Hello,

We sell toys online under our own label and want a dancing toy robot for children from three up. It drives across the floor by itself, turns away when it bumps into something, swings its arms, lights up and plays tunes. It should look like an armoured hero in white and grey, with blue lights. Parents play with it on wood, tile and lino; it needn't cross rugs.

We plan 200,000 a year at the cheap end of the market, so cost decides most things. Packed, it must fit in 210 mm high, 140 mm wide and 95 mm deep, and weigh no more than 320 g with its cells. It runs on three AA cells for at least four hours of play, at 0.15 to 0.25 m/s. The arms should swing through at least 35 degrees, 40 to 80 times a minute.

Most of our returns are toys that a child has forced or a courier has dropped. Children will hold the arms while it runs and twist the head, and nothing may break. It has to meet ASTM F963 and IEC 62115: a 67 N pull on an arm, a 0.45 N·m twist on the head, four drops from 0.9 m, and a battery door that needs a tool and keeps its screw. It should also stand on a 10 degree slope whichever way it is heading. Our returns bench must be able to open and repair it.

Each fist needs an opening for a 6.5 × 3.5 mm accessory grip, which we may sell later.

The maker is a plastics moulder with hand assembly benches. Their moulds take two slides at most, and they have no ultrasonic welding.

Could you send us a design?

Regards,
Product manager

## Design

**What the brief comes down to**

The hard cases are a blocked robot, a held arm, a twisted head and a drop. A cheap toy at 200,000 a year also asks for one motor, few electronics and moulded pieces that screw or press together.

**Turning away without a sensor**

1. *One motor and a swivelling turret.* Two motors with a bump switch would fit, one in each shin, but they add a motor, a gearbox and a driver circuit. I use a 39 mm turret under the toes. A vertical shaft through its centre drives a crown gear on the wheel axle at 1 to 1, so the same torque tries to roll the wheels and to swivel the turret.

2. *Why it swivels only when blocked.* Free running needs about 0.1 × 2.5 N × 8 mm = 2 mN·m. When blocked, the easiest motion is one tyre standing while the other skids. With half the weight on the turret and friction of 0.7, that takes 0.7 × 1.25 N × (13.4 × 8)/(13.4 + 8) mm = 4.4 mN·m. So it holds its heading on an open floor and turns at a wall. Both wheels are fast on the axle; a freewheeling one would lose this threshold.

3. *Keeping the tyres down.* The turret bears on the gearbox through a pad 25 mm long in the driving direction and only 9 mm wide, so it can rock sideways until both tyres touch. A lip of the sole under the cover's rim holds the turret in when the toy is lifted.

**One gear train in the feet**

4. *Ratio.* A 130-size motor works at about 4,800 rpm. Stages of 8:36 and 9:40 give 20 to 1, so the axle turns at 240 rpm, and 240 × π × 16 mm / 60 = 0.2 m/s. A further 10:40 stage turns the arm crank at 60 rpm.

5. *Torque.* At stall the motor gives 1.38 mN·m behind the supply diode. With 0.85 passed per stage, the turret shaft gets 1.38 × 20 × 0.85³ = 17 mN·m against 4.4 needed.

6. *Flat gears on upright shafts.* The gearbox is only 8.4 mm high over the turret, and the motor stands in the left shin. Case and lid are acetal, so the 2 mm steel shafts run straight in them without bushes. The turret cover is nylon, because it turns in the acetal case.

7. *Blows from below.* Two props on the lid stand 0.1 mm under the insteps, so a knock on the turret goes into the front shell and not only through the gearbox screws.

**Arms that swing and can be forced**

8. *Push rods from the crank.* A second motor in the chest costs too much, and cords need return springs. Two eccentrics of 3.4 mm throw, in opposite phase, work 88 mm rods and 9 mm levers: 2 × asin(3.4/9) = 44 degrees. I expect about 39 once play is taken up. The rods are nylon, on acetal eccentrics and pins.

9. *A slipping shoulder.* A spring presses each lever on its arm with 18 N, and the joint slips at an estimated 18 mN·m. Two held arms then load the crank with 2 × (18/9) N × 3.4 mm = 14 mN·m, against 16 running and 68 at stall, so the toy slows but keeps going. The slip also lets a child set each arm.

10. *Arm pull.* Each arm's 16 mm flange sits behind a 13.3 mm hole on the body seam. At 67 N it bears on 42 mm², which is 1.6 MPa.

**Cells, head and wiring**

11. *Cells in the back.* In the feet they would lower the centre of mass. But three side by side take 44 mm, which with the turret makes 83 mm of the 95 mm depth, and the gears, motor and rear wheels want the same floor. They stand in the back behind a door with two tabs and one captive screw in a brass insert.

12. *Head.* A flanged neck is trapped by both body shells. A squeezed O-ring holds the head where it is turned, and a lug stops it at 40 degrees each way, which protects the leads in the 12.8 mm neck bore.

13. *Leads.* Barbed forks keep them off the push rods. No two of the main board's four plugs are alike, so leads can't be swapped. None goes to the front shell.

**Making it**

- Body, head, arms and fists are ABS halves, with walls mostly 1.4 to 1.6 mm, parted on their seams. Each body shell needs one slide from below for the feet.
- Visor, chest lens and toe lenses are clear blue polystyrene. The round chest lens and its two slashes are one moulding. Ribs of the sole back the toe lenses.
- The battery door and the grey trim are ABS too. Ear caps and knee discs need two slides for their grooved stems.
- Sole and turret drum are black ABS. The sole needs a slide on each side for the wheel lugs.
- Gears, eccentrics and levers are moulded acetal; wheels are polypropylene, the front pair with rubber tyres.
- Shafts are cut from steel wire, with knurls for gears and flats for wheels and eccentrics. Battery contacts are stamped, and their springs and the shoulders' are coiled from wire.
- Bought: motor, slide switch, 27 mm speaker, toe LEDs, plugs, capacitor, O-ring, rivets, idler pin, spacers, washers, the door's screw, clip and insert, and 30 tapping screws in five sizes.

**Putting it together and opening it again**

1. Build the axle, turret cover and gearbox, and press on the eccentrics.
2. Rivet the rear wheels into the sole, add gearbox, drum and motor.
3. Close each arm round its cemented fist and fit its lever and spring; close the head.
4. Fit the contacts in the rear shell and lay it on its back. Add switch, drive, head, leads and main board, then plug in.
5. Lay in the arms, hang on the rods, add the knee discs, and close with the front shell, whose lenses and trim are already cemented.
6. Drive the screws, then fit the cells and the door.

For repair, six body screws and the two front sole screws free the front shell. The middle pair of body screws is reached through the empty battery bay. Every plug on the main board then faces forward, within reach. Cemented fists and lenses are replaced, not repaired.

**Check against the brief**

- Packed size: met, about 187 × 125 × 83 mm against 210 × 140 × 95.
- Mass: 255 g estimated, perhaps 280 g; under 320 g, to be weighed.
- Four hours: 1.5 Ah / 0.3 A = 5 h; to be tested.
- Speed: 0.2 m/s on fresh cells; to be tested on worn ones. By the motor's figures it misses 0.15 m/s below about 1.23 V a cell, so the ratio must be faster or the motor's supply regulated.
- Turning away: torque is ample; to be tested on each floor.
- Lights and tunes: lamps behind the visor and toe lenses, and a speaker in the head; brightness and loudness to be tested. The visor's lamps and the sound chip aren't in the model yet.
- Arm swing: about 39 degrees by estimate, 60 times a minute on fresh cells; to be tested on worn ones. Below about 1.15 V a cell it falls under 40 times a minute, which the same change must cure.
- Forced arms: they slip; slip torque and wear to be tested.
- 67 N pull: the hub holds a straight pull on paper; cemented fists and the whole arm to be tested. An outward pull at the fist also bends the hub with 67 N × 54 mm = 3.6 N·m, and its flange must still be worked out for that.
- Head twist: to be tested. The stop works at 5.6 mm at most, so 0.45 N·m puts 80 N or more on a rib 1.8 mm thick. This is the weakest spot, and the stress at the rib's root must be worked out before its mould is cut.
- Four drops: to be tested; the polystyrene lenses and the toe skids are the worry. Lenses that crack need a tougher plastic.
- 10 degree slope: to be tested. It needs 83 mm × tan 10° = 14.6 mm from the centre of mass to the tipping line. On its wheels alone I estimate it would hold 10 degrees with the turret straight or across, but under 8 at the worst heading with both arms forward. That is the price of high cells and a narrow turret. So the sole has a skid under the outer front corner of each toe, 1.5 mm off the floor and about 36 mm outside that tipping line. The toy leans 1.5 / 36 = 0.042, or 2.4 degrees, further before it rests on the skid. That asks for 83 mm × tan 12.4° = 18.2 mm, and the line from skid to rear wheel is 29 mm away. Backward only the rear wheels count, and they stand 18.4 mm behind the shoulder axis. Both arms straight back bring the centre of mass about 3 mm behind that axis, which leaves 15.4 mm: a thin margin. If it tips, the rear wheels must move back. Before the sole's moulds are cut, a sample must stand on 10 degrees at every heading and turret angle, with both arms forward and with both back, and still turn away at a wall.
- Battery door: met; it needs a screwdriver, and a 4.5 mm clip behind a 2.7 mm hole keeps the screw.
- Rest of ASTM F963 and IEC 62115: not shown; small parts, sound level and a stalled motor's heat must be tested.
- Accessory opening: met for fit, 7 × 4.2 mm for 6.5 × 3.5; its grip is untested.
- Opening and repair: partly met, with a screwdriver and a soldering iron, except for the cemented pieces, the riveted rear wheels and the gearbox, whose lid is held down by pressed gears. The buyer has yet to say whether replacing these whole will do.
- Slides and welding: met; two slides at most, on the sole, grooved stems and arm hubs, and no welded joint.
- Cost: not costed; to be quoted before release.

The drum and the toe skids clear the floor by only 1.5 mm, so rugs and door sills will stop it.

design.py (build123d, millimetres) builds the pieces and their assembly, and ends with product, the parts list, where each made piece names the folder of its shop programs. Its other words: bodies: what moves as one, the first standing still; joins: how the copies of a body hold; joints: a tree, each at 0 in the pose drawn; holds_by: the pair that keeps a setting, or hand, or load; stops: copies that meet at the end of a range; loops: pins that close a linkage; couples: gears, screws, belts and cables; rolls: how it runs on the floor; cables: drawn only; order: each copy with the way it comes from, and how far; show: about six seconds of the product at work; along: threaded on before the wire is fixed; yearly: how many are made in a year; spec: the ratings, loads, sizes and flows of such a product; drives: what moves each axis; tools: tool points with their payload. Part 1 of 3:

FILE: design.py
"""Dancing toy robot: a bump-and-go turret, swinging arms, lights and sound, on three AA cells."""

import math
from functools import cache

from build123d import *


FRONT, REAR = -1, 1  # the way that a body or head shell bulges along y
OUTER, INNER = 1, -1  # the way that a left arm shell bulges along x
BOTH = (1, -1)
WALL, DRAFT, PLAY, CEMENT = 1.6, 1.0, 0.2, 0.05
RIB_DRAFT, SHUT_OFF = 0.6, 4  # the second is the lean of an opening where the halves of its mould shut on each other
CORNER_R, ROOT_R = WALL / 2, WALL / 4  # inside the body shells: where walls meet, and at the roots of ribs and bosses
LEAN, RIB_LEAN = math.tan(math.radians(DRAFT)), math.tan(math.radians(RIB_DRAFT))

# Axes
SHOULDER_Z, BALL_X, NECK_Z, EAR_Z, KNEE_Z = 128, 45, 144.8, 165.5, 47
LEFT_ARM_LIFT = 52
TURRET_Y, TURRET_D, AXLE_Z = -22, 39, 8
REAR_WHEEL_X, REAR_WHEEL_Y, REAR_WHEEL_D = 27, 18.4, 14

# Lofted skins. A row: place along the loft, the two edges across it, depth, fullness at each edge (0 round, 1 boxy).
CHEST = [(99, -20, 20, 15.5, 0.4, 0.4), (101, -24, 24, 19, 0.4, 0.4), (104, -26, 26, 20.8, 0.5, 0.5), (114, -29.8, 29.8, 22, 0.65, 0.65), (124, -31.4, 31.4, 22.4, 0.7, 0.7),
         (132, -30.6, 30.6, 20.8, 0.6, 0.6), (138, -26.6, 26.6, 17.5, 0.4, 0.4), (142, -20.5, 20.5, 14, 0.3, 0.3), (144.4, -14, 14, 10.6, 0.1, 0.1), (146, -8, 8, 6.5, 0, 0)]
PELVIS = [(38, -20, 20, 12, 0.3, 0.3), (58, -18, 18, 12.4, 0.2, 0.2), (65, -17, 17, 13.6, 0, 0), (73, -17, 17, 16.6, -0.2, -0.2), (82, -21, 21, 18, 0.1, 0.1),
          (90, -23, 23, 18, 0.4, 0.4), (98, -23, 23, 18, 0.4, 0.4), (107, -23, 23, 17.8, 0.4, 0.4)]
THIGH = [(43, 3, 34.4, 20, 0.8, 0.25), (52, 4, 34.6, 19.8, 0.8, 0.4), (63, 6, 35, 19, 0.8, 0.7), (74, 9.5, 35.2, 18.2, 0.7, 0.75), (81, 13, 34.4, 16.6, 0.5, 0.7),
         (85.5, 17, 32.6, 13.4, 0.3, 0.5), (87.8, 19.4, 29.6, 8.6, 0.2, 0.3), (88.6, 21.6, 26.6, 3.6, 0.1, 0.1)]
SHIN = [(26, -7, 35.6, 22.6, 0.9, 0.35), (40, -7, 35.4, 22.4, 0.9, 0.45), (54, -7, 35.3, 22.2, 0.9, 0.55)]
SKULL = [(-23.2, 158.4, 172, 6, 0, 0), (-21, 154.4, 176.4, 10.6, 0.15, 0.05), (-16.5, 150.2, 181, 15.5, 0.35, 0.15), (-9, 147.6, 184.9, 19.9, 0.4, 0.2), (0, 147, 186, 21.5, 0.4, 0.2)]
SKULL += [(-row[0], *row[1:]) for row in SKULL[-2::-1]]
FOREARM = [(-39, 9, 32.4, 11.8, 0.35, 0.35), (-29, 9.8, 33.6, 12.2, 0.3, 0.35), (-22, 11.6, 33.8, 11.8, 0.2, 0.2), (-16.5, 13.4, 32, 10, 0.1, 0.1), (-13, 16.4, 28.8, 6.6, 0, 0), (-11.6, 20, 25, 2.6, 0, 0)]
UPPER_ARM = [(5, -6.8, 9.4, 8.2, 0.4, 0.4), (17, -6.4, 9, 8, 0.4, 0.4), (27, -6.2, 8.4, 7.8, 0.4, 0.4)]
DELTOID = [(1, -12.6, 12.6, 10.6, 0.1, 0.1), (7, -12.8, 12.6, 10.8, 0.1, 0.1), (13, -11.6, 11, 10, 0.1, 0.1), (15.2, -10, 9.8, 9.2, 0.1, 0.1), (16.4, -6, 6.6, 6.6, 0.1, 0.1)]
HAND = [(-15.6, -6.5, 6, 5, 0.4, 0.4), (-13.6, -9, 8.8, 8.2, 0.5, 0.5), (-9, -10.4, 10.4, 10.2, 0.55, 0.55), (-4, -10.2, 10.2, 10, 0.45, 0.45), (0.5, -9.4, 9.4, 9, 0.3, 0.3)]
BACK_DEPTH = 0.85  # of the front's depth

# Feet
FOOT_X, FOOT_HALF, TOE_Y, HEEL_Y, FOOT_Z0, FOOT_Z1, FOOT_R, FOOT_LEAN = 19.4, 22.9, -47, 28.5, 12, 33, 8, 3
TOE_LENS_W, TOE_LENS_H, TOE_LENS_Z = 35, 9, 20.5

# Outlines on the front, as strokes of (x, z) on the robot's left: two points make a line, more make a curve.
VISOR = [[(0, 173), (8, 172.5), (16, 170.8)], [(16, 170.8), (16.6, 165.5), (14.8, 160.6), (11.4, 157.6)], [(11.4, 157.6), (5.5, 160), (0, 161)]]
CHEEK = [[(8, 143), (8.6, 149), (10.8, 154), (11.6, 156.8)], [(11.6, 156.8), (15.4, 160.2), (17.3, 165.5), (16.6, 171.4), (13, 176)], [(13, 176), (13.2, 182), (13.8, 189)], [(13.8, 189), (27, 189)], [(27, 189), (27, 143)]]
CREST = [[(0, 175.8), (3.6, 175.6), (7.2, 175.2)], [(7.2, 175.2), (9, 180), (10.6, 191)], [(10.6, 191), (0, 191)]]
PECTORAL = [[(0, 103.2), (6, 104.4), (9.4, 106.8)], [(9.4, 106.8), (19, 111.8), (26, 117.2), (36, 118.4)], [(36, 118.4), (36, 150)], [(36, 150), (0, 150)]]
COLLAR = [[(0, 132.6), (6, 132.8), (10.6, 133.8)], [(10.6, 133.8), (13.6, 138.2), (15.6, 142.2), (19, 149)], [(19, 149), (0, 149)]]
COLLAR_SCOOP = [[(0, 137.6), (5, 137.8), (9.4, 138.6)], [(9.4, 138.6), (11.6, 142), (14, 150)], [(14, 150), (0, 150)]]
CHIN_LIP = [[(0, 160.4), (5.4, 159.4), (10.4, 157.3)], [(10.4, 157.3), (10, 155.7)], [(10, 155.7), (5.2, 157.7), (0, 158.7)]]
SLASH = [[(12.4, 115), (20, 118.6), (26.6, 124.6)], [(26.6, 124.6), (27.4, 123.7)], [(27.4, 123.7), (21, 116.8), (12.4, 112.2)]]
LENS_Z, LENS_D, BUCKLE_Z, BUCKLE_D = 115.4, 20, 93.5, 12
BELT = [[(0, 99), (4.5, 98.2), (8.5, 95.8)], [(8.5, 95.8), (17, 96.4), (27, 97.4)], [(27, 97.4), (27, 90.6)], [(27, 90.6), (20, 89), (10, 86.2), (0, 85)]]
BELT_SKIRT = [[(0, 86.2), (4, 86.8), (9, 89.6), (15, 92), (28, 93.4)], [(28, 93.4), (28, 80)], [(28, 80), (0, 80)]]
HIP_PLATE = [[(17.4, 86.4), (13, 84.6), (8.2, 81.8)], [(8.2, 81.8), (4.6, 74), (2.2, 66)], [(2.2, 66), (2.8, 64.6)], [(2.8, 64.6), (6, 64.8)], [(6, 64.8), (11, 71.6)], [(11, 71.6), (11.8, 79)], [(11.8, 79), (17.2, 84.8)]]
HIP_CROWN = [(14.6, 84.2), (8.9, 81.2), (5.4, 73.8), (3.4, 66.8), (6, 67.2), (9.3, 73), (10.1, 79)]
BELT_POCKETS, BELT_POCKET_W = [(8.4, 88.2), (13.2, 89.6), (17.7, 90.7)], 1.8  # the middle of each one's top
PELVIS_PANEL = [(0, 79.6), (5.6, 79.6), (2.1, 69), (0, 69)]
CODPIECE = [(0, 60.4), (0.5, 60.4), (0.5, 63.8), (2.2, 63.8), (2.2, 61.6), (5, 58.6), (3.8, 56.4), (6.4, 51), (0, 51)]
THIGH_PAD = [(23.4, 81), (29.8, 81), (28.6, 85), (24, 85)]
THIGH_VENT = [(23.2, 74.2), (31.2, 74.2), (31.2, 78.2), (23.2, 78.2)]
KNEE_PAD = [(22.6, 64), (32, 64), (30, 70), (24.4, 70)]
KNEE_STEM = [(14.5, 48), (33, 48), (33, 50), (29.2, 55), (29.2, 65), (24.6, 65), (24.6, 55), (14.5, 50.8)]
ANKLE_PLATE = [(24.6, 30), (28, 41.4), (34, 43), (39, 43.4), (39, 30)]
SHIN_TOP_Z, THIGH_HEM_Z = 50, 63.5
EAR_X, EAR_D, KNEE_X, KNEE_D, SOCKET_X, SOCKET_D = 22.4, 21, 36.4, 23, 32.8, 23
BOX_W, BOX_Y, BOX_Z0, BOX_Z1, BOX_R = 47.6, 21.8, 54.8, 142, 4.5  # battery box

# Arms, drawn as the left one with its forearm plumb and the shoulder axis through the origin
BALL_D, CAP_X, CAP_D, UPPER_ARM_ANGLE = 27.4, 58.6, 11, 48
WRIST_X, WRIST_Y, WRIST_Z, CUFF_D, SPLAY_Z0, SPLAY_Z1 = 50, 20.6, -41.2, 22, -14.5, -38.2
ARM_STRIP_W, WRIST_BAND_W = 4.8, 2.4
FINGER_W, FIST_L, FIST_SOCKET = 5, 18.4, (7, 4.2)
FINGERS = [(0, 8, 8.4, -8), (-0.3, 9.5, 9, -6.4), (0.2, 9.3, 8.4, -5.4), (1.2, 7.6, 6.8, -5)]  # how much shorter, depth at the back and at the palm, and where the tip lies

# Screws, with their bosses 2 d across and pilots of 0.8 d
SCREW, SMALL_SCREW, TINY_SCREW = 2.6, 2.3, 2
SPIGOT, SEAT = 1, 2.4  # depth of a boss's tip in the other shell, and of the screw's seat
BODY_SCREWS = [(way * x, z) for x, z in ((18.8, 137), (16.5, 95), (28.5, 72)) for way in BOTH]
HEAD_SCREWS = [(way * 12.4, 178) for way in BOTH]
SOLE_SCREWS, SOLE_BOSS_Z, SOLE_TUBE_D = [(way * 35, y) for way in BOTH for y in (-25, 10.5)], 23, 6.8  # tubes of the sole meet short bosses under the insteps
SOLE_RIBS, SOLE_RIB_T, SOLE_RIB_H = [((35, -32), (35, 20)), ((35, 10.5), (0, 10.5)), ((35, -25), (20.5, -25)), ((30, 24.7), (20, 24.7))], 1.5, 1.6
ARM_SCREW_Y, ARM_SCREW_Z = 23, -31.5
BELT_PEGS, HIP_PEGS, PEG_D = [(way * 11, 93) for way in BOTH], [(6.2, 68.6), (9, 78)], 2

# Pivots in the shells
NECK_D, NECK_JOURNAL_D, NECK_BORE_D, NECK_FLANGE_D, NECK_CEILING_Z = 21.5, 16, 12.8, 19, 141.5
NECK_TURN, NECK_STOP_X, NECK_STOP_Y, NECK_STOP_T = 40, 9.8, (-2, -5.6), 1.8
NECK_RING_Z, NECK_CORD, NECK_SQUEEZE = (NECK_CEILING_Z + NECK_Z) / 2, 1, 0.1  # a greased 16 x 1 O-ring holds the head where it is turned
HUB_D, HUB_FLANGE_D, HUB_X, HUB_GROOVE_X, HUB_SEAT_X = 13, 16, 28.6, (30.6, 33), 32  # the body's wall lies in the groove and takes a pull on the arm
SADDLE_X, SADDLE_T, SADDLE_BORE, KEEPER_Z, KEEPER_H = 11.7, 1.2, 9.3, 51, 12  # ribs beside the push rods carry the arm levers, and keep the rods on their pins
STEM_D, STEM_FLANGE_D, STEM_GROOVE, PAD_WALL = 10.4, 13, 1.9, 1.5  # ear caps and knee discs
FIST_NECK, FIST_FLANGE, WRIST_WALL, FIST_SOCKET_Z, FIST_PEG = (9.2, 10), 12.6, 1.7, -11.4, (3, -6)
ARM_GATE_Y, GATE_POCKET = FIST_NECK[1] / 2 + 1.9, (2.6, 1.6, 0.5)  # behind its neck, under the cuff, each fist has a pocket for the scars of the arm's gates

# Battery bay for three AA cells (IEC LR6, 14.5 x 50.5 at most), and what lies beside it
CELL_D, CELL_L, CELL_PITCH = 14.3, 50.3, 14.6
BAY_W, BAY_FLOOR_Y, BAY_FLOOR_T, BAY_Z0, BAY_L = 44, 5.4, 1.2, 65.2, 56.3
BAY_Z1, CELL_Y = BAY_Z0 + BAY_L, BAY_FLOOR_Y + CELL_D / 2 + 0.05
CONTACT_T, CONTACT_H, BRIDGE_W, TERMINAL_W, TERMINAL_TAG = 0.5, 12.4, 27.4, 12.8, -3.4
TAG_W, TAG_L, TAG_BEND_R, TAG_HOLE_D, TAG_HOLE_Y = 3, 5, 0.5, 1.5, -3.4  # each plate's tag goes through the bay's floor and is folded over
DIMPLE_D, DIMPLE_H = 1.8, 0.8  # the dimple reaches past the bay's ribs to a cell's shortest pip
SPRING_D, SPRING_WIRE, SPRING_FREE, SPRING_L = 4.6, 0.45, 7.4, BAY_L - 2 * CONTACT_T - DIMPLE_H - CELL_L
DOOR_Y, DOOR_EDGE_Y, DOOR_Z0, DOOR_Z1, DOOR_SCREW_Z, DOOR_BOSS_Y = BOX_Y - WALL, 18, BAY_Z0 - 1, BAY_Z1 + 0.8, 126.2, 18.2
DOOR_TAB_X, DOOR_TAB_W, DOOR_TAB_L, DOOR_TAB_T = 12, 6, 3.2, 1.3
# The door's screw is captive (IEC 62115, ASTM F963): an E-clip behind the door rides on its waist, which lets it draw back clear of the brass insert that its thread runs in.
DOOR_SCREW, DOOR_SCREW_L, DOOR_WAIST_D, DOOR_WAIST_L, DOOR_SEAT_Y, DOOR_BOSS_D = 2.5, 10, 1.9, 6.2, 19.6, 7.6
CLIP_D, CLIP_T, INSERT_D, INSERT_L, INSERT_Y = 4.5, 0.5, 3.5, 4, 13.6
SWITCH_Y, SWITCH_Z, SWITCH_HOLES, SWITCH_TRAVEL = 15, 134.6, 15, 3  # SS-12F15 G8 slide switch
BAY_FRONT_Y = BAY_FLOOR_Y - BAY_FLOOR_T
LEAD_D, FORK_H, FORK_BARB = 1.2, 4, 0.15  # 28 AWG leads snap past the barbs of a fork, two deep
LEG_FORKS, MIDDLE_FORK = [(11.4, 88), (16, 76)], (0, 88)  # on the front of the bay, behind the push rods

# Boards, lamps and speaker
BOARD_T, BOARD_HOLE = 1, TINY_SCREW + 0.3
MAIN_BOARD_HOLES = [(way * 10.8, -6.5) for way in BOTH]  # about the chest lens; the board lies on the seam, on two bosses of the rear shell
MAIN_BOARD = [(-22, 5.6), (-22, -12.6), (22, -12.6), (22, 5.6)]
# No two plugs on the main board are alike, so each lead fits only its own header. A row: JST series, ways, its middle, and the angle at which its pins count.
PLUGS = {"supply": ("PH", 3, (17.2, 2.2), 0), "motor": ("EH", 2, (17.2, -9.4), 0), "head": ("PH", 4, (-17, -0.4), -90), "toes": ("PH", 2, (-17, -9.4), 180)}  # facing forward
JST = {"PH": (2, 1.95, 4.5, 0.55), "EH": (2.5, 2.5, 3.8, 0.3)}  # pitch, the header's length past an end pin, its width, and from its middle to the pins
PLUG_PITCH, PLUG_H = JST["PH"][0], 8
VISOR_BOARD_Y, VISOR_BOARD_HOLES, VISOR_PLUG_Y = -8.6, [(way * 4, -10) for way in BOTH], -3  # about the ear axis
VISOR_BOARD = [(-13, 6.5), (-13, -6), (-6.5, -13), (6.5, -13), (13, -6), (13, 6.5)]
SPEAKER_D, SPEAKER_Y, TOE_LED_Y, TOE_LED_D = 27, 11, -38.4, 3
STAND_RIBS, STAND_T, STAND_Z = (-7.5, -2.9, 2.9, 7.5), 1.4, 24.5  # ribs of the sole behind each toe lens, about its middle

# Gearbox: module 0.5; 8:36 and 9:40 to the lay shaft, 40:40 and 18:18 to the axle, 10:40 to the crank shaft
MODULE, SHIFT, BACKLASH, PRESSURE_ANGLE = 0.5, 0.3, 0.05, 20  # the shift is that of pinions under 12 teeth
TOPPING, MESH_PLAY = 0.05, 0.1  # the idler stands closer by the play that its load takes up; each mesh keeps a contact ratio over 1.05
MOTOR_TEETH, IDLER_TEETH, IDLER_PINION_TEETH, SPUR_TEETH, TURRET_TEETH, LAY_TEETH, CRANK_TEETH = 8, 36, 9, 40, 18, 10, 40
SHAFT_D, PRESS_BORE, RUNNING_BORE, SHAFT_FLAT = 2, 1.95, 2.2, 0.6  # a flat is measured from the axis
SOLE_Z0, SOLE_Z1, CASE_Z0, CASE_T, LID_Z0, BEARING_Z = 12.4, 14.2, 18.2, 1.2, 25.4, 20.3
SPUR_Z, SPUR_T, IDLER_ANGLE = 20.5, 2, 17
THRUST_D, THRUST_H = 4.4, 0.7  # a boss under the lid holds the idler down, and leaves room over its web for the gate's scar
CROWN_BACK, CROWN_GRIP = -1.8, 4.6  # the back of a crown gear from its pitch plane, and how much of its bore is tight
LID_Z1 = LID_Z0 + CASE_T


def centres(pinion, wheel):
    return MODULE * ((pinion + wheel) / 2 + SHIFT * (pinion < 12))


LAY_Y = TURRET_Y + centres(SPUR_TEETH, SPUR_TEETH)
IDLER_REACH = centres(IDLER_PINION_TEETH, SPUR_TEETH) - MESH_PLAY
IDLER_X = IDLER_REACH * math.cos(math.radians(IDLER_ANGLE))
IDLER_Y = LAY_Y + IDLER_REACH * math.sin(math.radians(IDLER_ANGLE))
MOTOR_X = IDLER_X + math.sqrt(centres(MOTOR_TEETH, IDLER_TEETH) ** 2 - (IDLER_Y - LAY_Y) ** 2)
MOTOR_Z, MOTOR_D, MOTOR_FLATS, MOTOR_L, MOTOR_BOSS_L, MOTOR_SHAFT_L, MOTOR_SPINDLE_L = 32, 20.1, 15.1, 25, 2.3, 9.4, 38  # FA-130
MOTOR_TAG_Y, MOTOR_RIM = 4, 6.5  # from the axis to the tags, and to the rib that bears on the end cap opposite them
MOTOR_POCKET, MOTOR_GRIP, MOTOR_EDGE_R = 12, 3.4, 0.7  # the pocket's depth, how much of it is tight on the can, and the can's drawn edge
CASE = [(-13, -35), (9, -35), (32, -12), (32, 8), (26, 14), (-13, 14)]
LID_SCREWS, LID_PEGS = [(-9.8, 10.8), (-9.8, -31.8), (17, -22.5)], [(-10.8, -12), (21, 11.8)]
CASE_EARS = {(-25, -25): (-11, -25), (25, -25): (20, -20), (6, 18): (6, 12)}  # each screw, and where its boxed ear runs into the case
CASE_SCREWS, CASE_EAR_T, CASE_EAR_W, CASE_R = list(CASE_EARS), 2, 9, CASE_T / 2  # the last rounds the inside corners of case and lid
# The sole's three bosses enter seats under the ears: the first is round and locates the case, the second is a slot toward it and clocks the case, the third stands clear.
CASE_SEAT_D, CASE_SEAT_DEPTH, CASE_SEAT_SLIP, CASE_HOLE_D = 2 * SMALL_SCREW + 0.16, 0.8, 0.4, 3  # the slip is to each side
PROPS, PROP_SIZE = [(-11.4, -26), (11.4, -27.6)], (1.6, 5.6)  # on the lid, under the insteps: a blow on the turret goes straight into the front shell
GUTTER_Y = CASE[0][1] - LEAD_D / 2  # a fork before the case holds the toe leads over the turret
SKIDS = [(21, -4.5, 4.2, 6.5), (33, -37.3, 1.5, 9)]  # place, underside and diameter; those under the toes' outer corners catch the toy when it tips on a slope

# Turret
DRUM_Z0, DRUM_Z1, DRUM_WALL, DRUM_R, COVER_Z, COVER_T, JOURNAL_D = 1.5, 14.2, 1.3, 1.6, 16.4, 1.2, 7
# The turret bears on the case by a pad that is long the way it drives, and narrow so that both tyres stay down. A lip of the sole under the cover's rim holds it in, and stops it at 0.6 degrees of pitch.
THRUST_PAD, LIP_D, LIP_Z0, LIP_Z1, LIP_GAP = (9, 25), 37, 14.7, COVER_Z - 0.3, 18  # the gap is behind the cleft of the toes
TYRE_D, TYRE_SEAT_D, TYRE_W, WHEEL_X, AXLE_RIB_X, DRUM_SCREW_Y, DRUM_BOSS_Z = 16, 13, 3.2, 10.6, 9, 12.5, 7
TYRE_X, TYRE_STRETCH, TYRE_ROOM_D = WHEEL_X + 1.2, 0.05, 18  # on its wheel a tyre grows to 16.6; the windows in drum and cover clear 18
TURRET_PINION_Z, AXLE_CROWN_X, CRANK_CROWN_X = AXLE_Z + 4.1, MODULE * TURRET_TEETH / 2, MODULE * (LAY_TEETH / 2 + SHIFT)  # the crown gears at their pitch planes
REAR_HUB_W, LUG_T, LUG_R, LUG_ANGLE = 4.4, 2.6, 3.1, 28

# Arm linkage
CRANK_Z, THROW, ECCENTRIC_D, ECCENTRIC_X, CHEEK_X, CHEEK_T, CRANK_ANGLE = 40, 3.4, 11, 7.1, 4.8, 2.2, 120
ROD_L, ROD_T, ROD_X, LEVER_L, LEVER_T, LEVER_PIN_D, LEVER_D, LEVER_FLOOR = 88, 2.3, 8.2, 9, 2.8, 4.6, 8.8, 1.5
ROD_W, ROD_WAIST_W, ROD_WAIST_L, ROD_TAPER_L = 4.4, 2.4, 32, 8  # above its strap each rod is waisted, to pass the crease between pelvis and thigh
PIN_X0, PIN_X1 = ROD_X - PLAY, ROD_X + ROD_T + 0.1  # the eccentric and the lever's pin both point outward, so that a rod goes on both at once

# Slip hub: the screw is tight on a spacer, and a spring presses the lever on the arm with 18 N. It slips at 18 mN m, five times the arm's own moment.
SPACER_D, SPACER_L, WASHER_T = 4, 7, 0.5
HUB_SPRING_D, HUB_SPRING_WIRE, HUB_SPRING_FREE, HUB_SPRING_L = 5.7, 0.7, 8.3, SPACER_L - LEVER_FLOOR

# Steel shafts: length, and the stretches that are knurled. No hub passes over another's knurl.
SHAFTS = {"Drive axle": (31, [(16.6, 21.6)]), "Turret shaft": (15, [(0.4, 3.4), (8.8, 12.6)]),
          "Lay shaft": (14, [(2.4, 6.2), (9.2, 13)]), "Crank shaft": (2 * PIN_X1, [(6.2, 10.6)])}
# Flats on both ends: from the middle to the shoulder that stops a hub, and the side of each. The crank's are opposed, which times the arms.
FLATS = {"Drive axle": (WHEEL_X, (1, 1)), "Crank shaft": (ECCENTRIC_X, (-1, 1))}
WHEEL_PIN_L, WHEEL_PIN_HEAD = REAR_HUB_W + 2 * (PLAY + LUG_T), (3.5, 1.2)
WHEEL_PIN_STOCK_L, WHEEL_PIN_HOLLOW, WHEEL_PIN_ROLL_D = 11, (1.5, 1.8), 3.2  # a semi-tubular rivet: its length as sold, the width and depth of its hollow, and its rolled rim


# ---- Shapes that many pieces use ----


def block(x0, x1, y0, y1, z0, z1):
    (x0, x1), (y0, y1), (z0, z1) = sorted((x0, x1)), sorted((y0, y1)), sorted((z0, z1))
    return Solid.make_box(x1 - x0, y1 - y0, z1 - z0, Plane((x0, y0, z0)))


def beyond(point, normal):
    """All that lies on one side of a plane."""
    return Plane(point, z_dir=normal) * block(-300, 300, -300, 300, 0, 300)


def post(start, way, length, d, draft=0.0):
    """A round post of diameter d at its start, which narrows by the draft."""
    plane, end = Plane(start, z_dir=way), d / 2 - length * math.tan(math.radians(draft))
    return Solid.make_cone(d / 2, end, length, plane) if draft else Solid.make_cylinder(d / 2, length, plane)


def turned(profile, plane=Plane.XY):
    """A profile of (radius, height), revolved about the plane's normal."""
    return plane * Solid.revolve(Face(Wire.make_polygon([(r, 0, h) for r, h in profile])), 360, Axis.Z)


def face_of(strokes):
    """A face from corner points or strokes; it is closed by a straight line."""
    if not isinstance(strokes[0], list):
        return Face(Wire.make_polygon(strokes))
    if strokes[0][0] != strokes[-1][-1]:
        strokes = [*strokes, [strokes[-1][-1], strokes[0][0]]]
    return Face(Wire([Edge.make_line(*s) if len(s) == 2 else Edge.make_spline([Vector(p) for p in s]) for s in strokes]))


def whole(half):
    """An outline that starts and ends on x = 0, with its mirror image."""
    flip = lambda points: [(-x, z) for x, z in points[::-1]]
    if not isinstance(half[0], list):
        return half[1:-1] + flip(half[1:-1])
    first, *middle, last = half
    across = lambda stroke: stroke if len(stroke) > 3 else [stroke[0], stroke[-1]]
    return [across(flip(first[1:]) + first), *middle, across(last + flip(last[:-1])), *(flip(s) for s in middle[::-1])]


def rounded(strokes, radius):
    face = face_of(strokes)
    return face.fillet_2d(radius, face.vertices())


def grown(outline, by):
    """An outline moved outward all round."""
    strokes = outline if isinstance(outline[0], list) else [[p] for p in outline]
    ring = list(dict.fromkeys(p for stroke in strokes for p in stroke))
    turn = math.copysign(1, sum(a[0] * b[1] - b[0] * a[1] for a, b in zip(ring, ring[1:] + ring[:1])))
    moved = {}
    for before, p, after in zip(ring[-1:] + ring[:-1], ring, ring[1:] + ring[:1]):
        a, b = (Vector(p) - Vector(before)).normalized(), (Vector(after) - Vector(p)).normalized()
        step = (a + b) * (turn * by / max(1 + a.dot(b), 0.4))
        moved[p] = (p[0] + step.Y, p[1] - step.X)
    return [[moved[p] for p in stroke] for stroke in outline] if strokes is outline else [moved[p] for p in outline]


def prism(outline, y0=-60, y1=1):
    """An outline of (x, z), drawn out along y."""
    face = outline if isinstance(outline, Face) else face_of(outline)
    return Solid.extrude(Plane.XZ.offset(-y0) * face, (0, y1 - y0, 0))


def drafted(outline, narrow_y, wide_y):
    """A prism with draft, which has the outline's size half-way."""
    by = LEAN * abs(wide_y - narrow_y) / 2
    return Solid.make_loft([Plane.XZ.offset(-y) * face_of(grown(outline, way * by)).outer_wire() for y, way in ((narrow_y, -1), (wide_y, 1))], ruled=True)


def tapered(plane, w, h, length, draft=DRAFT, r=0.0):
    """A w by h block on a plane, with corner radius r, which narrows by the draft."""
    with BuildPart(mode=Mode.PRIVATE) as part:
        with BuildSketch():
            RectangleRounded(w, h, r) if r else Rectangle(w, h)
        extrude(amount=length, taper=draft)
    return plane * part.part.solid()


def across_y(x, y, z, way):
    return Plane((x, y, z), x_dir=(1, 0, 0), z_dir=(0, way, 0))


def across_x(x, y, z, way):
    return Plane((x, y, z), x_dir=(0, 1, 0), z_dir=(way, 0, 0))


def across_z(x, y, z, way=1):
    return Plane((x, y, z), x_dir=(1, 0, 0), z_dir=(0, 0, way))


def screw_boss(plane, d, length=40):
    """A boss for a tapping screw, cored all the way; it widens from the plane toward the wall that carries it."""
    return turned([(0.4 * d, 0), (d, 0), (d + length * LEAN, length), (0.4 * d - length * RIB_LEAN, length)], plane)


def spigot(plane, d):
    """The tip of a screw boss, which locates in the other shell."""
    return turned([(0.4 * d, 0), (d, 0), (d - 0.02, 0.3 - SPIGOT), (d - 0.3, -SPIGOT), (0.4 * d + 0.3, -SPIGOT), (0.4 * d, 0.3 - SPIGOT)], plane)


def screw_tube(plane, d, length=40):
    """The tube round a sunk screw, with a seat for the spigot."""
    r = d + 1.2
    return turned([(0, SPIGOT), (d + 0.08, SPIGOT), (d + 0.08, 0), (r, 0), (r + length * LEAN, length), (0, length)], plane)


def screw_well(plane, d, length=40):
    """The well that a screw is driven down, and its clearance hole."""
    r = d / 2 + 0.15
    return turned([(0, 0.5), (r, 0.5), (r, SEAT), (d + 0.05, SEAT), (d + 0.05 + length * LEAN, length), (0, length)], plane)


def seam_hole(face, way, d, side, depth=4.5):
    """A round opening on the seam, through the wall whose outside lies at face. Its end leans, for the mould to shut on."""
    face, way, lean = Vector(face), Vector(way), math.tan(math.radians(SHUT_OFF))
    return post(face - way * depth, way, depth + 2.5, d) - beyond(face + way * (lean * d / 2 + 0.1), way + Vector(0, side * lean, 0))


def fork(plane):
    """Two barbed prongs that stand on the plane; the leads run along its y."""
    r, deep = LEAD_D / 2 + FORK_BARB / 2, 2 * LEAD_D + 0.1
    flank = [(r, 0), (r, deep), (r - FORK_BARB, deep + 0.4), (r - FORK_BARB, deep + 0.7), (r + 0.2, FORK_H)]
    slot = prism([*flank, *((-x, z) for x, z in flank[::-1])], -2, 2)
    return [plane * prong for prong in (tapered(Plane.XY, 2 * r + 2.6, 2.4, FORK_H) - slot).solids()]


def pair(solid):
    return [solid, solid.mirror(Plane.YZ)]


def stations(rows, count):
    """Rows at even steps, on curves that pass through the given rows and never overshoot them."""
    steps = [math.hypot(b[0] - a[0], max(abs(v - u) for u, v in zip(a[1:4], b[1:4]))) for a, b in zip(rows, rows[1:])]
    rates = [[(v - u) / h for u, v in zip(a, b)] for a, b, h in zip(rows, rows[1:], steps)]
    slopes = [rates[0], *([2 * p * q / (p + q) if p * q > 0 else 0 for p, q in zip(a, b)] for a, b in zip(rates, rates[1:])), rates[-1]]
    out = []
    for i in range(count):
        s, k = i * sum(steps) / (count - 1), 0
        while k < len(steps) - 1 and s > steps[k]:
            s, k = s - steps[k], k + 1
        t, h = s / steps[k], steps[k]
        out.append([(1 + 2 * t) * (1 - t) ** 2 * a + t * (1 - t) ** 2 * h * p + t * t * (3 - 2 * t) * b + t * t * (t - 1) * h * q for a, b, p, q in zip(rows[k], rows[k + 1], slopes[k], slopes[k + 1])])
    return out


def hull(rows, inset, place, depth=1.0, count=13, past=0.4):
    """Half a lofted skin, set in by inset and running a little past its seam. place(across, deep, along) gives a point."""
    rows, wires = stations([(*r[:3], r[3] * depth, *r[4:]) for r in rows], count), []
    for k, (t, a0, a1, deep, full0, full1) in enumerate(rows):
        before, after = rows[max(k - 1, 0)], rows[min(k + 1, count - 1)]
        slopes = [way * (after[i] - before[i]) / (after[0] - before[0]) for i, way in ((1, -1), (2, 1), (3, 1))]
        mean = sum(slopes) / 3
        shift = inset * mean / math.hypot(1, mean)
        grow = [s * shift - inset * math.hypot(1, s) for s in slopes]
        a0, a1, deep = a0 - grow[0], a1 + grow[1], deep + grow[2] + past
        middle, half, poles = (a0 + a1) / 2, (a1 - a0) / 2, []
        for way, full, slope in ((-1, full0, slopes[0]), (1, full1, slopes[1])):
            rise, shoulder = 0.63 + 0.43 * full, 0.5 + 0.42 * full
            lean = 1.5 * LEAN * rise * deep * min(math.hypot(1, slope), 4)
            poles += [(middle + way * half, 0), (middle + way * (half - lean), rise * deep), (middle + way * shoulder * half, (1.6 - rise / 2) * deep)][::-way]
        points = [Vector(place(a, d - past, t + shift)) for a, d in poles]
        wires.append(Wire([Edge.make_bezier(*points), Edge.make_line(points[-1], points[0])]))
    return Solid.make_loft(wires)


# ---- Skins ----


def half_space(side):
    """All on one side of the body's seam."""
    return beyond((0, 0, 0), (0, side, 0))


@cache
def body_hull(name, side, inset):
    rows = {"chest": CHEST, "pelvis": PELVIS, "thigh": THIGH, "shin": SHIN}[name]
    return hull(rows, inset, lambda x, deep, z: (x, side * deep, z), 1 if side == FRONT else BACK_DEPTH, 5 if name == "shin" else 14) - half_space(-side)


@cache
def skull(side, inset):
    return hull(SKULL, inset, lambda z, deep, x: (x, side * deep, z), 1 if side == FRONT else 1.06, 15) - half_space(-side)


@cache
def foot(side, inset, overlap=2):
    """The left toe or heel, open below; it reaches over the middle by overlap more than outward."""
    end, bow, half = abs(TOE_Y if side == FRONT else HEEL_Y) - inset, 2.8 if side == FRONT else 2, FOOT_HALF - inset
    narrow = half - 1.8 * LEAN * end
    inner_bow = bow * (1 + overlap / narrow) ** 2
    with BuildPart(mode=Mode.PRIVATE) as part:
        with BuildSketch(Plane.XY.offset(FOOT_Z0 - 4)):
            with BuildLine():
                Polyline((narrow, bow - end), (half + 0.4, 15), (-half - 0.4 - overlap, 15), (-narrow - overlap, inner_bow - end))
                ThreePointArc((-narrow - overlap, inner_bow - end), (0, -end), (narrow, bow - end))
            make_face()
        extrude(amount=30, taper=FOOT_LEAN)
        add(beyond((0, 0, FOOT_Z1 - inset), (0, -0.025 if side == FRONT else -0.06, 1)), mode=Mode.SUBTRACT)
        fillet([e for e in part.edges() if e.center().Z > FOOT_Z0 and e.center().Y < 5], FOOT_R - inset)
        add(half_space(REAR), mode=Mode.SUBTRACT)
    toe = part.part.solid().translate((FOOT_X, 0, 0))
    return toe if side == FRONT else toe.mirror(Plane.XZ)


def thigh(side, inset):
    """The left thigh; its inner front is a flat facet."""
    normal = Vector(-0.66, side * 0.75, 0.05).normalized()
    return body_hull("thigh", side, inset) - beyond(Vector(21, side * 18.4, 66) - normal * inset, normal) if side == FRONT else body_hull("thigh", side, inset)


def shin(side, inset):
    """The left shin; its top falls toward the cleft between the legs."""
    top, cleft = Vector(0, side * 0.1, 1).normalized(), Vector(-0.42, side * 0.55, 0.72).normalized()
    corner = Vector(13.5, side * (21.5 if side == FRONT else 17), SHIN_TOP_Z)
    return body_hull("shin", side, inset) - beyond(corner - top * inset, top) - beyond(corner - cleft * inset, cleft) - beyond((-2, 0, 0), (-1, 0, 0))


def side_pad(x, z, d, side, length):
    """Half a round pad on the left side, whose face leans for draft."""
    pad = post((x + 1 - length, 0, z), (1, 0, 0), length, d) - beyond((x, 0, z), (1, side * LEAN, 0))
    return pad - half_space(-side)


def pad_room(x, z, d, side, length):
    """The inside of a side pad, with a round corner."""
    pad = side_pad(x, z, d, side, length)
    return pad.fillet(CORNER_R, [max(pad.faces().sort_by(Axis.X)[-1].edges(), key=lambda e: e.length)])


def battery_box(inset):
    box = tapered(across_y(0, 0, (BOX_Z0 + BOX_Z1) / 2, 1), BOX_W - 2 * inset, BOX_Z1 - BOX_Z0 - 2 * inset, BOX_Y - inset, RIB_DRAFT, BOX_R + 0.5 - inset)
    return box.fillet(BOX_R - inset, box.faces().sort_by(Axis.Y)[-1].edges())


@cache
def body_skin(side):
    """The outside of a body shell, with its armour in relief."""
    with BuildPart(mode=Mode.PRIVATE) as leg:
        add(thigh(side, 0))
        add(thigh(side, -0.5) & beyond((0, 0, THIGH_HEM_Z), (0, -side * 2 * LEAN, 1)))
        if side == FRONT:
            add(body_hull("thigh", side, -1.3) & prism(rounded(THIGH_PAD, 1)))
            add(body_hull("thigh", side, -1.8) & prism(rounded(KNEE_PAD, 1)))
            add(thigh(side, -0.9) & prism(KNEE_STEM))
            add(prism(rounded(THIGH_VENT, 0.8)) - body_hull("thigh", side, 0.2), mode=Mode.SUBTRACT)
        add(shin(side, 0))
        if side == FRONT:
            add(body_hull("shin", side, -0.6) & prism(ANKLE_PLATE))
        add(side_pad(KNEE_X, KNEE_Z, KNEE_D + 0.6, side, 14))
        add(foot(side, 0))
        if side == FRONT:
            add(instep_plate())
            add(foot(side, -0.5) & prism([(30, 8), (46, 8), (46, 36), (30, 36)], -8, 0))
        add(foot(side, -1) & ankle_tab(side))
        add([beyond((0, 0, 0), (-1, 0, 0)), beyond((0, 0, FOOT_Z0), (0, side * RIB_LEAN, -1))], mode=Mode.SUBTRACT)
    with BuildPart(mode=Mode.PRIVATE) as trunk:
        add(body_hull("chest", side, 0))
        if side == FRONT:
            add(body_hull("chest", side, -0.7) & prism(whole(PECTORAL)))
        else:
            add(body_hull("chest", side, -0.7) & beyond((0, 0, PECTORAL[1][-1][1]), (0, -2 * LEAN, 1)))
        collar = prism(whole(COLLAR), -30, 30)
        add(body_hull("chest", side, -1.4) & (collar - prism(whole(COLLAR_SCOOP), -31, -5) if side == FRONT else collar))
        if side == FRONT:
            add(body_hull("chest", side, -1.2) & post((0, -30, LENS_Z), (0, 1, 0), 15, LENS_D + 2.6))  # bezel
        add(beyond((0, 0, NECK_Z), (0, side * LEAN, 1)), mode=Mode.SUBTRACT)
        add(pair(side_pad(SOCKET_X, SHOULDER_Z, SOCKET_D, side, 12)))
        add(body_hull("pelvis", side, 0))
        if side == FRONT:
            add([body_hull("pelvis", side, -0.5) & prism(whole(panel)) for panel in (PELVIS_PANEL, CODPIECE)])
            add([prism([(x - 0.5, 96), (x + 0.5, 96), (x + 0.9, 99.4), (x - 0.1, 99.4)]) - body_hull("pelvis", side, 0.4) for x in (-15, -8, 7.6, 14.6)], mode=Mode.SUBTRACT)
            add(cleft_diamond())
        else:
            add(body_hull("pelvis", side, -1.6) & prism([(-28, 90.4), (28, 90.4), (28, 97.2), (-28, 97.2)], -1, 9))  # the belt's rear ends
            add(battery_box(0))
        add(pair(leg.part.solid()))
    return trunk.part.solid()


def instep_plate():
    with BuildPart(mode=Mode.PRIVATE) as plate:
        with BuildSketch(Plane.XY.offset(FOOT_Z1 - 3.2)):
            Polygon((6, -14), (7.5, -35.5), (31.5, -35.5), (33.6, -14), align=None)
            fillet(vertices().sort_by(Axis.Y)[:2], 3.5)
        extrude(amount=6, taper=10)
        add(beyond((0, 0, FOOT_Z1 + 1.2), (0, -0.02, 1)), mode=Mode.SUBTRACT)
    return plate.part.solid()


def ankle_tab(side, inset=0):
    top, end = 27 - inset, side * (7 - inset)
    outline = face_of([[(0, 8), (0, top)], [(0, top), (0.63 * end, top - 2.2), (end, 18)], [(end, 18), (end, 8)]])
    return Solid.extrude(Plane.YZ.offset(36) * outline, (10, 0, 0))


def foot_room(side):
    """The inside of the left toe or heel, cored behind the ankle tab."""
    return foot(side, WALL) + (foot(side, WALL - 0.8) & ankle_tab(side, 1.2))


def cleft_diamond():
    """The faceted keel between the knees."""
    base, tip = [Vector(0, -10.6, 65), Vector(10.4, -10.6, 52), Vector(0, -10.6, 39), Vector(-10.4, -10.6, 52)], Vertex(0, -16, 49.5)
    return Solid.make_loft([Wire.make_polygon(base), tip], ruled=True)


@cache
def head_skin(side):
    with BuildPart(mode=Mode.PRIVATE) as part:
        add(skull(side, 0))
        cheek = CHEEK if side == FRONT else [(8, 143), (13, 160), (13.8, 189), (27, 189), (27, 143)]  # rear
        add([skull(side, -0.8) & cheek_prism for cheek_prism in pair(drafted(cheek, side * 28, -side * 2))])
        add(skull(side, -1.4) & drafted(whole(CREST), side * 28, -side * 2))
        if side == FRONT:
            add(skull(side, -0.6) & prism(whole(CHIN_LIP)))
        add(pair(beyond((EAR_X, 0, 0), (1, side * LEAN, 0))), mode=Mode.SUBTRACT)
    return part.part.solid()


def arm_seam_x(z):
    """The forearm splays outward, and the seam with it."""
    return BALL_X + (WRIST_X - BALL_X) * (z - SPLAY_Z0) / (SPLAY_Z1 - SPLAY_Z0)


def arm_half_space(side):
    """All on one side of the arm's seam."""
    return prism([(BALL_X, 90), (BALL_X, SPLAY_Z0), (WRIST_X, SPLAY_Z1), (WRIST_X, -120), (BALL_X + side * 90, -120), (BALL_X + side * 90, 90)], -100, 100)


@cache
def forearm(side, inset):
    return hull(FOREARM, inset, lambda y, deep, z: (arm_seam_x(z) + side * deep, y, z), 1 if side == OUTER else 0.92, 12, 0.9) - arm_half_space(-side)


def upper_arm(rows, side, inset):
    c, s = math.cos(math.radians(UPPER_ARM_ANGLE)), math.sin(math.radians(UPPER_ARM_ANGLE))
    return hull(rows, inset, lambda a, deep, t: (BALL_X + side * deep, t * s + a * c, a * s - t * c), 1, 2 * len(rows) - 2, 1.6) - arm_half_space(-side)


def shoulder_ball(side, inset):
    """Half the ball: the outer half ends in a cap, the inner one in a collar."""
    r = BALL_D / 2 - inset
    with BuildPart(mode=Mode.PRIVATE) as part:
        with BuildSketch():
            with BuildLine():
                if side == OUTER:
                    ThreePointArc((0, r), (6.4 - inset / 2, r - 1.9 + inset / 10), (11.8 - inset, CAP_D / 2 + 1.2 - inset / 2))
                    Polyline((11.8 - inset, CAP_D / 2 + 1.2 - inset / 2), (11.9 - inset, CAP_D / 2 + 0.3 - inset), (CAP_X - BALL_X - inset, CAP_D / 2 - 0.7 - inset), (CAP_X - BALL_X - inset, 0), (0, 0), (0, r))
                else:
                    end = SOCKET_X + 0.3 - BALL_X + inset
                    ThreePointArc((0, r), (-5, r - 0.55), (end + 0.6, r - 2.3))
                    Polyline((end + 0.6, r - 2.3), (end, r - 3), (end, 0), (0, 0), (0, r))
            make_face()
        revolve(axis=Axis.X)
    return part.part.solid().translate((BALL_X, 0, 0))


def cuff(side, inset=0, end=0.05):
    ring = post((WRIST_X - side * 0.3, WRIST_Y, WRIST_Z - 1), (0, 0, 1), 7, CUFF_D - 2 * inset)
    return ring - beyond((WRIST_X, 0, WRIST_Z + end), (side * LEAN, 0, -1)) - arm_half_space(-side)


@cache
def arm_skin(side):
    guard = [[(8, -25.6), (15, -26), (21, -27.4)], [(21, -27.4), (24, -30)], [(24, -30), (37, -31)], [(37, -31), (37, -10)], [(37, -10), (22, -10)], [(22, -10), (19, -19), (14, -22.6), (8, -23)]]
    plate = [[(6, -10), (6, -27)], [(6, -27), (13, -26), (17, -21), (17.5, -10)]]
    with BuildPart(mode=Mode.PRIVATE) as part:
        add(forearm(side, 0))
        relief = Solid.extrude(Plane.YZ.offset(25) * face_of(guard if side == OUTER else plate), (50, 0, 0))
        add(forearm(side, -0.6) & relief)
        add(forearm(side, -0.4) & beyond((WRIST_X, 0, SPLAY_Z1 + WRIST_BAND_W), (-side * LEAN, 0, -1)))
        add(beyond((WRIST_X, 0, SPLAY_Z1 + 0.1), (side * LEAN, 0, -1)), mode=Mode.SUBTRACT)
        add(cuff(side))
        add(upper_arm(UPPER_ARM, side, 0))
        add(upper_arm(UPPER_ARM, side, -0.5) & block(BALL_X - ARM_STRIP_W / 2, BALL_X + ARM_STRIP_W / 2, -30, 40, -40, 20))
        add(upper_arm(DELTOID, side, 0))
        add(shoulder_ball(side, 0))
    return part.part.solid()


def knuckle(side, y, width, z0, z1, deep, round_end, round_root, edge):
    """A rounded slice of a fist, from its seam outward."""
    with BuildPart(mode=Mode.PRIVATE) as part:
        add(tapered(across_x(-side * 2, y, (z0 + z1) / 2, side), width, z1 - z0, deep + 2, 2))
        low, high = part.faces().sort_by(Axis.X)[-1 if side > 0 else 0].edges().filter_by(Axis.Y).sort_by(Axis.Z)
        fillet(low, round_end)
        fillet([e for e in part.edges().filter_by(Axis.Y) if (e.center() - high.center()).length < 0.01], round_root)
        flanks = part.faces().sort_by(Axis.Y)
        fillet([e for f in (flanks[0], flanks[-1]) for e in f.edges() if side * e.center().X > -1.9], edge)
        add(beyond((0, 0, 0), (-side, 0, 0)), mode=Mode.SUBTRACT)
    return part.part.solid()


@cache
def hand(side, inset):
    """The back of the left hand, or its palm."""
    return hull(HAND, inset, lambda y, deep, z: (side * deep, y, z), 1 if side == OUTER else 0.8, 8) - beyond((0, 0, 0), (-side, 0, 0))


@cache
def fist_skin(side):
    """Half a left fist; the origin is the middle of the wrist and the fingers point down."""
    with BuildPart(mode=Mode.PRIVATE) as part:
        add(hand(side, 0))
        for k, (short, outer, inner, tip) in enumerate(FINGERS):
            add(knuckle(side, (k - 1.5) * FINGER_W, FINGER_W + 1.2, short - FIST_L, -7.4 if side == OUTER else tip, outer if side == OUTER else inner, 6.4, 2.3, 1.9))
        if side == INNER:
            add(knuckle(side, -6.2, 8.2, -9.6, -0.8, 9.2, 2.4, 5.6, 2.2))  # ball of the thumb
            add(knuckle(side, -3, 12, -11, -5.2, 10.5, 2.4, 2.6, 2))  # thumb
        add(beyond((0, 0, -0.1), (side * LEAN, 0, 1)), mode=Mode.SUBTRACT)
    return part.part.solid()


# ---- Shells: each is its outside less its inside ----


def toe_window():
    w, h, c = TOE_LENS_W / 2, TOE_LENS_H / 2, 2.4
    return [(FOOT_X + x, TOE_LENS_Z + z) for x, z in ((c - w, -h), (w - c, -h), (w, c - h), (w, h - c), (w - c, h), (c - w, h), (-w, h - c), (-w, c - h))]


def slot_outline(half_width, z0, z1):
    """A tongue on the middle line, round at its top, whose centre is at z1."""
    return Face(Wire([Edge.make_line((-half_width, z0), (half_width, z0)), Edge.make_line((half_width, z0), (half_width, z1)),
                      Edge.make_three_point_arc((half_width, z1), (0, z1 + half_width), (-half_width, z1)), Edge.make_line((-half_width, z1), (-half_width, z0))]))


def turret_room():
    """What the turret sweeps behind the toes, with 0.5 to spare."""
    return post((0, TURRET_Y, FOOT_Z0 - 4), (0, 0, 1), CASE_Z0 - FOOT_Z0 + 4, TURRET_D + 1.4, DRAFT)


def door_space(play):
    """What the door takes of the battery box's wall."""
    return block(-BOX_W / 2, BOX_W / 2, DOOR_EDGE_Y, 25, DOOR_Z0 + play, DOOR_Z1 - play) - battery_box(WALL)

def battery_bay():
    """The room for the cells, the contacts and the door."""
    middle = (BAY_Z0 + BAY_Z1) / 2
    with BuildPart(mode=Mode.PRIVATE) as bay:
        add(tapered(across_y(0, BAY_FLOOR_Y, middle, 1), BAY_W, BAY_L, 18, -RIB_DRAFT))
        fillet(bay.faces().sort_by(Axis.Y)[0].edges().filter_by(Axis.Z), CORNER_R)
        for way, end in ((1, BAY_Z1), (-1, BAY_Z0)):
            add([tapered(across_y(x, BAY_FLOOR_Y, end, 1), 3.6, 3.6, CONTACT_H, RIB_DRAFT) for x in (-BAY_W / 2, way * CELL_PITCH / 2, BAY_W / 2)], mode=Mode.SUBTRACT)
            for x, width, tag in ((way * CELL_PITCH, TERMINAL_W, -way * TERMINAL_TAG), (-way * CELL_PITCH / 2, BRIDGE_W, 0)):
                add(tapered(across_y(x, BAY_FLOOR_Y, end - way * CONTACT_T / 2, 1), width + 3 * PLAY, CONTACT_T + PLAY, DOOR_Y - BAY_FLOOR_Y, -DRAFT))
                add(block(x + tag - TAG_W / 2 - PLAY, x + tag + TAG_W / 2 + PLAY, BAY_FLOOR_Y - 2, BAY_FLOOR_Y, end + way * PLAY / 2, end - way * 1.1))
        add([tapered(across_y(way * CELL_PITCH / 2, BAY_FLOOR_Y - 0.5, middle, 1), 1.2, 36, 3.5) for way in BOTH], mode=Mode.SUBTRACT)
        fillet(bay.edges(Select.NEW).group_by(Axis.Y)[0], ROOT_R)
        add(door_space(0))
        add([block(way * DOOR_TAB_X - DOOR_TAB_W / 2 - PLAY, way * DOOR_TAB_X + DOOR_TAB_W / 2 + PLAY, DOOR_Y - 2, 25, DOOR_Z0 - 1.4, BAY_Z0 + 1) for way in BOTH])
        add(prism(slot_outline(DOOR_BOSS_D / 2 + PLAY, BAY_Z1 - 1, DOOR_SCREW_Z), DOOR_BOSS_Y, 25))
        add(post((0, DOOR_BOSS_Y, DOOR_SCREW_Z), (0, -1, 0), DOOR_BOSS_Y - INSERT_Y, CLIP_D + 0.7, DRAFT))
        add(post((0, INSERT_Y, DOOR_SCREW_Z), (0, -1, 0), INSERT_L + 1, INSERT_D))
    return bay.part.solid()


@cache
def body_outside(side):
    with BuildPart(mode=Mode.PRIVATE) as part:
        add(body_skin(side))
        if side == FRONT:
            windows = [*pair(prism(grown(toe_window(), 0.1), -52, -33)), *pair(prism(grown(SLASH, 0.15), -30, -8)), post((0, -30, LENS_Z), (0, 1, 0), 14, LENS_D + 0.1)]
            holes = [post((x, -25, z), (0, 1, 0), 16, PEG_D + 0.1) for x, z in BELT_PEGS + [(way * x, z) for x, z in HIP_PEGS for way in BOTH]]
            add(windows + holes, mode=Mode.SUBTRACT)
            add([spigot(across_y(x, 0, z, side), SCREW) for x, z in BODY_SCREWS])
        else:
            knob_slot = block(-SWITCH_TRAVEL / 2 - 1.9, SWITCH_TRAVEL / 2 + 1.9, 19, 25, SWITCH_Z - 1.9, SWITCH_Z + 1.9)
            add([battery_bay(), knob_slot], mode=Mode.SUBTRACT)
            add([screw_well(across_y(x, 0, z, side), SCREW, 8 if abs(x) < BAY_W / 2 and z < BAY_Z1 else 25) for x, z in BODY_SCREWS], mode=Mode.SUBTRACT)
    return part.part.solid()


def sole_boss(x, y):
    """An upright boss that hangs from the foot's roof, cored to it and tied to the side wall by a thin rib."""
    tie = tapered(across_z(x + math.copysign(4.6, x), y, SOLE_BOSS_Z + 1), 5.6, 0.9, 8.4, -0.5)
    return screw_boss(across_z(x, y, SOLE_BOSS_Z), SMALL_SCREW, 9.4) + tie


def rod_rib(z, height, side):
    """A rib just outside the left push rod; in the front shell its edge leads the rod home."""
    rib = tapered(across_y(SADDLE_X, 0, z, side), SADDLE_T, height, 26, -RIB_DRAFT)
    return rib - beyond((SADDLE_X, 0, 0), (-1, 0.25, 0)) if side == FRONT else rib


def saddle(side):
    """Half the bearing of the left arm lever, flared at the seam."""
    r = SADDLE_BORE / 2
    mouth = Solid.extrude(Plane.YZ * face_of([(0, SHOULDER_Z - r - 0.3), (side * r, SHOULDER_Z), (0, SHOULDER_Z + r + 0.3)]), (20, 0, 0))
    return rod_rib(SHOULDER_Z, SADDLE_BORE + 3.6, side) - post((0, 0, SHOULDER_Z), (1, 0, 0), 20, SADDLE_BORE) - mouth


def round_roots(room, fittings):
    """Stands ribs or bosses in a body shell's room, and rounds the corners at their roots."""
    add(fittings, mode=Mode.SUBTRACT)
    walls = set(room.solids().sort_by(SortBy.VOLUME)[-1].edges())
    fillet([e for e in room.edges(Select.NEW) if e in walls and abs(e.center().Y) > 0.1], ROOT_R)


def shin_room(side):
    """The inside of the left shin, with a round corner under its top."""
    room = shin(side, WALL)
    return room.fillet(CORNER_R, [e for e in room.edges() if e.center().Z > SHIN_TOP_Z - 10 and e.center().X > 0 and abs(e.center().Y) > 0.1])


@cache
def body_inside(side):
    with BuildPart(mode=Mode.PRIVATE) as leg:
        add(thigh(side, WALL - 0.2))
        add(shin_room(side))
        add(pad_room(KNEE_X - PAD_WALL, KNEE_Z, STEM_FLANGE_D + 4, side, 10))
        add(foot_room(side))
        add(beyond((0, 0, 0), (-1, 0, 0)), mode=Mode.SUBTRACT)
    with BuildPart(mode=Mode.PRIVATE) as room:
        add(body_hull("chest", side, WALL - 0.2))
        add(beyond((0, 0, NECK_CEILING_Z), (0, side * LEAN, 1)), mode=Mode.SUBTRACT)
        add(pair(pad_room(SOCKET_X - 1.8, SHOULDER_Z, SOCKET_D - 5, side, 9)))
        add(body_hull("pelvis", side, WALL))
        add(battery_box(WALL) if side == REAR else cleft_diamond().translate((0, WALL + 0.3, 0)))
        add(pair(leg.part.solid()))
        if side == FRONT:
            add(turret_room())

        # Openings at the seam: neck, shoulders, knee discs
        add(seam_hole((0, 0, NECK_Z), (0, 0, 1), NECK_JOURNAL_D + 0.3, side))
        add([*pair(seam_hole((SOCKET_X, 0, SHOULDER_Z), (1, 0, 0), HUB_D + 0.3, side)), *pair(seam_hole((KNEE_X, 0, KNEE_Z), (1, 0, 0), STEM_D + 0.3, side))])
        add(post((0, 0, NECK_RING_Z - 0.65), (0, 0, 1), 1.3, NECK_JOURNAL_D + 2 * (NECK_CORD - NECK_SQUEEZE)))

        if side == REAR:
            add(tapered(across_y(0, BAY_FRONT_Y, (BAY_Z0 + BAY_Z1) / 2, 1), BAY_W + 2.6, BAY_L + 3.8, 20, -RIB_DRAFT), mode=Mode.SUBTRACT)
            fillet([e for e in room.edges(Select.NEW) if e.length > 20], CORNER_R)
            add([block(way * DOOR_TAB_X - DOOR_TAB_W / 2 - PLAY, way * DOOR_TAB_X + DOOR_TAB_W / 2 + PLAY, DOOR_Y - 2, DOOR_Y, DOOR_Z0 - DOOR_TAB_L, DOOR_Z0 - 1.4) for way in BOTH])  # the door's tabs pass the corner
        round_roots(room, pair(saddle(side)))
        round_roots(room, [sole_boss(x, y) for x, y in SOLE_SCREWS if y * side > 0])
        round_roots(room, tapered(across_y(MOTOR_X + MOTOR_RIM, 0, MOTOR_Z + MOTOR_L + 2.3, side), SADDLE_T, 4, 24, -RIB_DRAFT))  # over the end cap, clear of its boss: keeps the motor in its pocket
        if side == FRONT:
            round_roots(room, pair(tapered(across_y(NECK_STOP_X + 0.05 + NECK_STOP_T / 2, NECK_STOP_Y[0] + 1, NECK_CEILING_Z - 0.5, side), NECK_STOP_T, 3, 19, -RIB_DRAFT)))
            round_roots(room, [screw_boss(across_y(x, 0, z, side), SCREW, 26) for x, z in BODY_SCREWS])
            add(pair(rod_rib(KEEPER_Z, KEEPER_H, side)), mode=Mode.SUBTRACT)
            in_shin = [e for e in room.edges(Select.NEW) if e.center().Z < SHIN_TOP_Z and e.center().Y < -0.1]
            fillet([e for e in in_shin if e.length > 8 or e.center().Z < KEEPER_Z - KEEPER_H / 2], ROOT_R)
        else:
            add(prism(slot_outline(DOOR_BOSS_D / 2 + 1.4, BAY_Z1, DOOR_SCREW_Z), DOOR_BOSS_Y - 1.2, 25), mode=Mode.SUBTRACT)
            round_roots(room, post((0, INSERT_Y - INSERT_L - 2.2, DOOR_SCREW_Z), (0, 1, 0), 11, DOOR_BOSS_D - 0.2, -DRAFT))
            round_roots(room, [screw_boss(across_y(way * SWITCH_HOLES / 2, SWITCH_Y, SWITCH_Z, 1), TINY_SCREW, 7) for way in BOTH])
            round_roots(room, [post((x, 0, LENS_Z + z), (0, 1, 0), BAY_FLOOR_Y, 2 * TINY_SCREW + 0.2, -DRAFT) for x, z in MAIN_BOARD_HOLES])
            tubes = [screw_tube(across_y(x, 0, z, side), SCREW, 26) for x, z in BODY_SCREWS]
            round_roots(room, tubes[2:])
            add(tubes[:2], mode=Mode.SUBTRACT)  # these run into the battery box's corners
            add([prong for x, z in (*LEG_FORKS, *((-x, z) for x, z in LEG_FORKS), MIDDLE_FORK) for prong in fork(across_y(x, BAY_FRONT_Y, z, FRONT))], mode=Mode.SUBTRACT)
            add([post((x, 0, LENS_Z + z), (0, 1, 0), BAY_FRONT_Y + 0.3, 0.8 * TINY_SCREW, RIB_DRAFT) for x, z in MAIN_BOARD_HOLES])
    return Compound(room.part.solids())


def shell(outside, inside):
    with BuildPart() as part:
        add(outside)
        add(inside, mode=Mode.SUBTRACT)
    return part.part


def other_hand(piece):
    with BuildPart() as part:
        add(piece)
        mirror(about=Plane.YZ, mode=Mode.REPLACE)
    return part.part


def make_body_front():
    return shell(body_outside(FRONT), body_inside(FRONT))


def make_body_rear():
    return shell(body_outside(REAR), body_inside(REAR))


@cache
def head_outside(side):
    top, low = NECK_CEILING_Z - 0.25, NECK_CEILING_Z - 1.6
    collar, journal, flange = NECK_D / 2, NECK_JOURNAL_D / 2, NECK_FLANGE_D / 2
    with BuildPart(mode=Mode.PRIVATE) as part:
        add(head_skin(side))
        add(turned([(0, low - 0.15), (flange, low), (flange, top - 0.05), (journal, top), (journal, NECK_Z + 0.1), (collar, NECK_Z + 0.25), (collar, 151.5), (0, 151.5)]) - half_space(-side))
        if side == FRONT:
            flank = [Vector(NECK_STOP_X, y, low + 0.05).rotate(Axis.Z, -NECK_TURN) for y in NECK_STOP_Y]
            flank.insert(0, flank[0] + Vector(0.1, 2, 0))
            add(Solid.extrude(Face(Wire.make_polygon([*flank, *(Vector(-p.X, p.Y, p.Z) for p in flank[::-1])])), (0, 0, top - low - 0.2)))  # stop lug
            add(prism(grown(whole(VISOR), 0.1), -30, -9), mode=Mode.SUBTRACT)
            add([spigot(across_y(x, 0, z, side), SCREW) for x, z in HEAD_SCREWS])
        else:  # screw wells and speaker grille
            grille = [(0, 0), *((r * math.cos(math.tau * k / n), r * math.sin(math.tau * k / n)) for r, n in ((4, 6), (8, 12)) for k in range(n))]
            add([screw_well(across_y(x, 0, z, side), SCREW, 25) for x, z in HEAD_SCREWS] + [post((x, 15, EAR_Z + z), (0, 1, 0), 12, 1.6) for x, z in grille], mode=Mode.SUBTRACT)
    return part.part.solid()
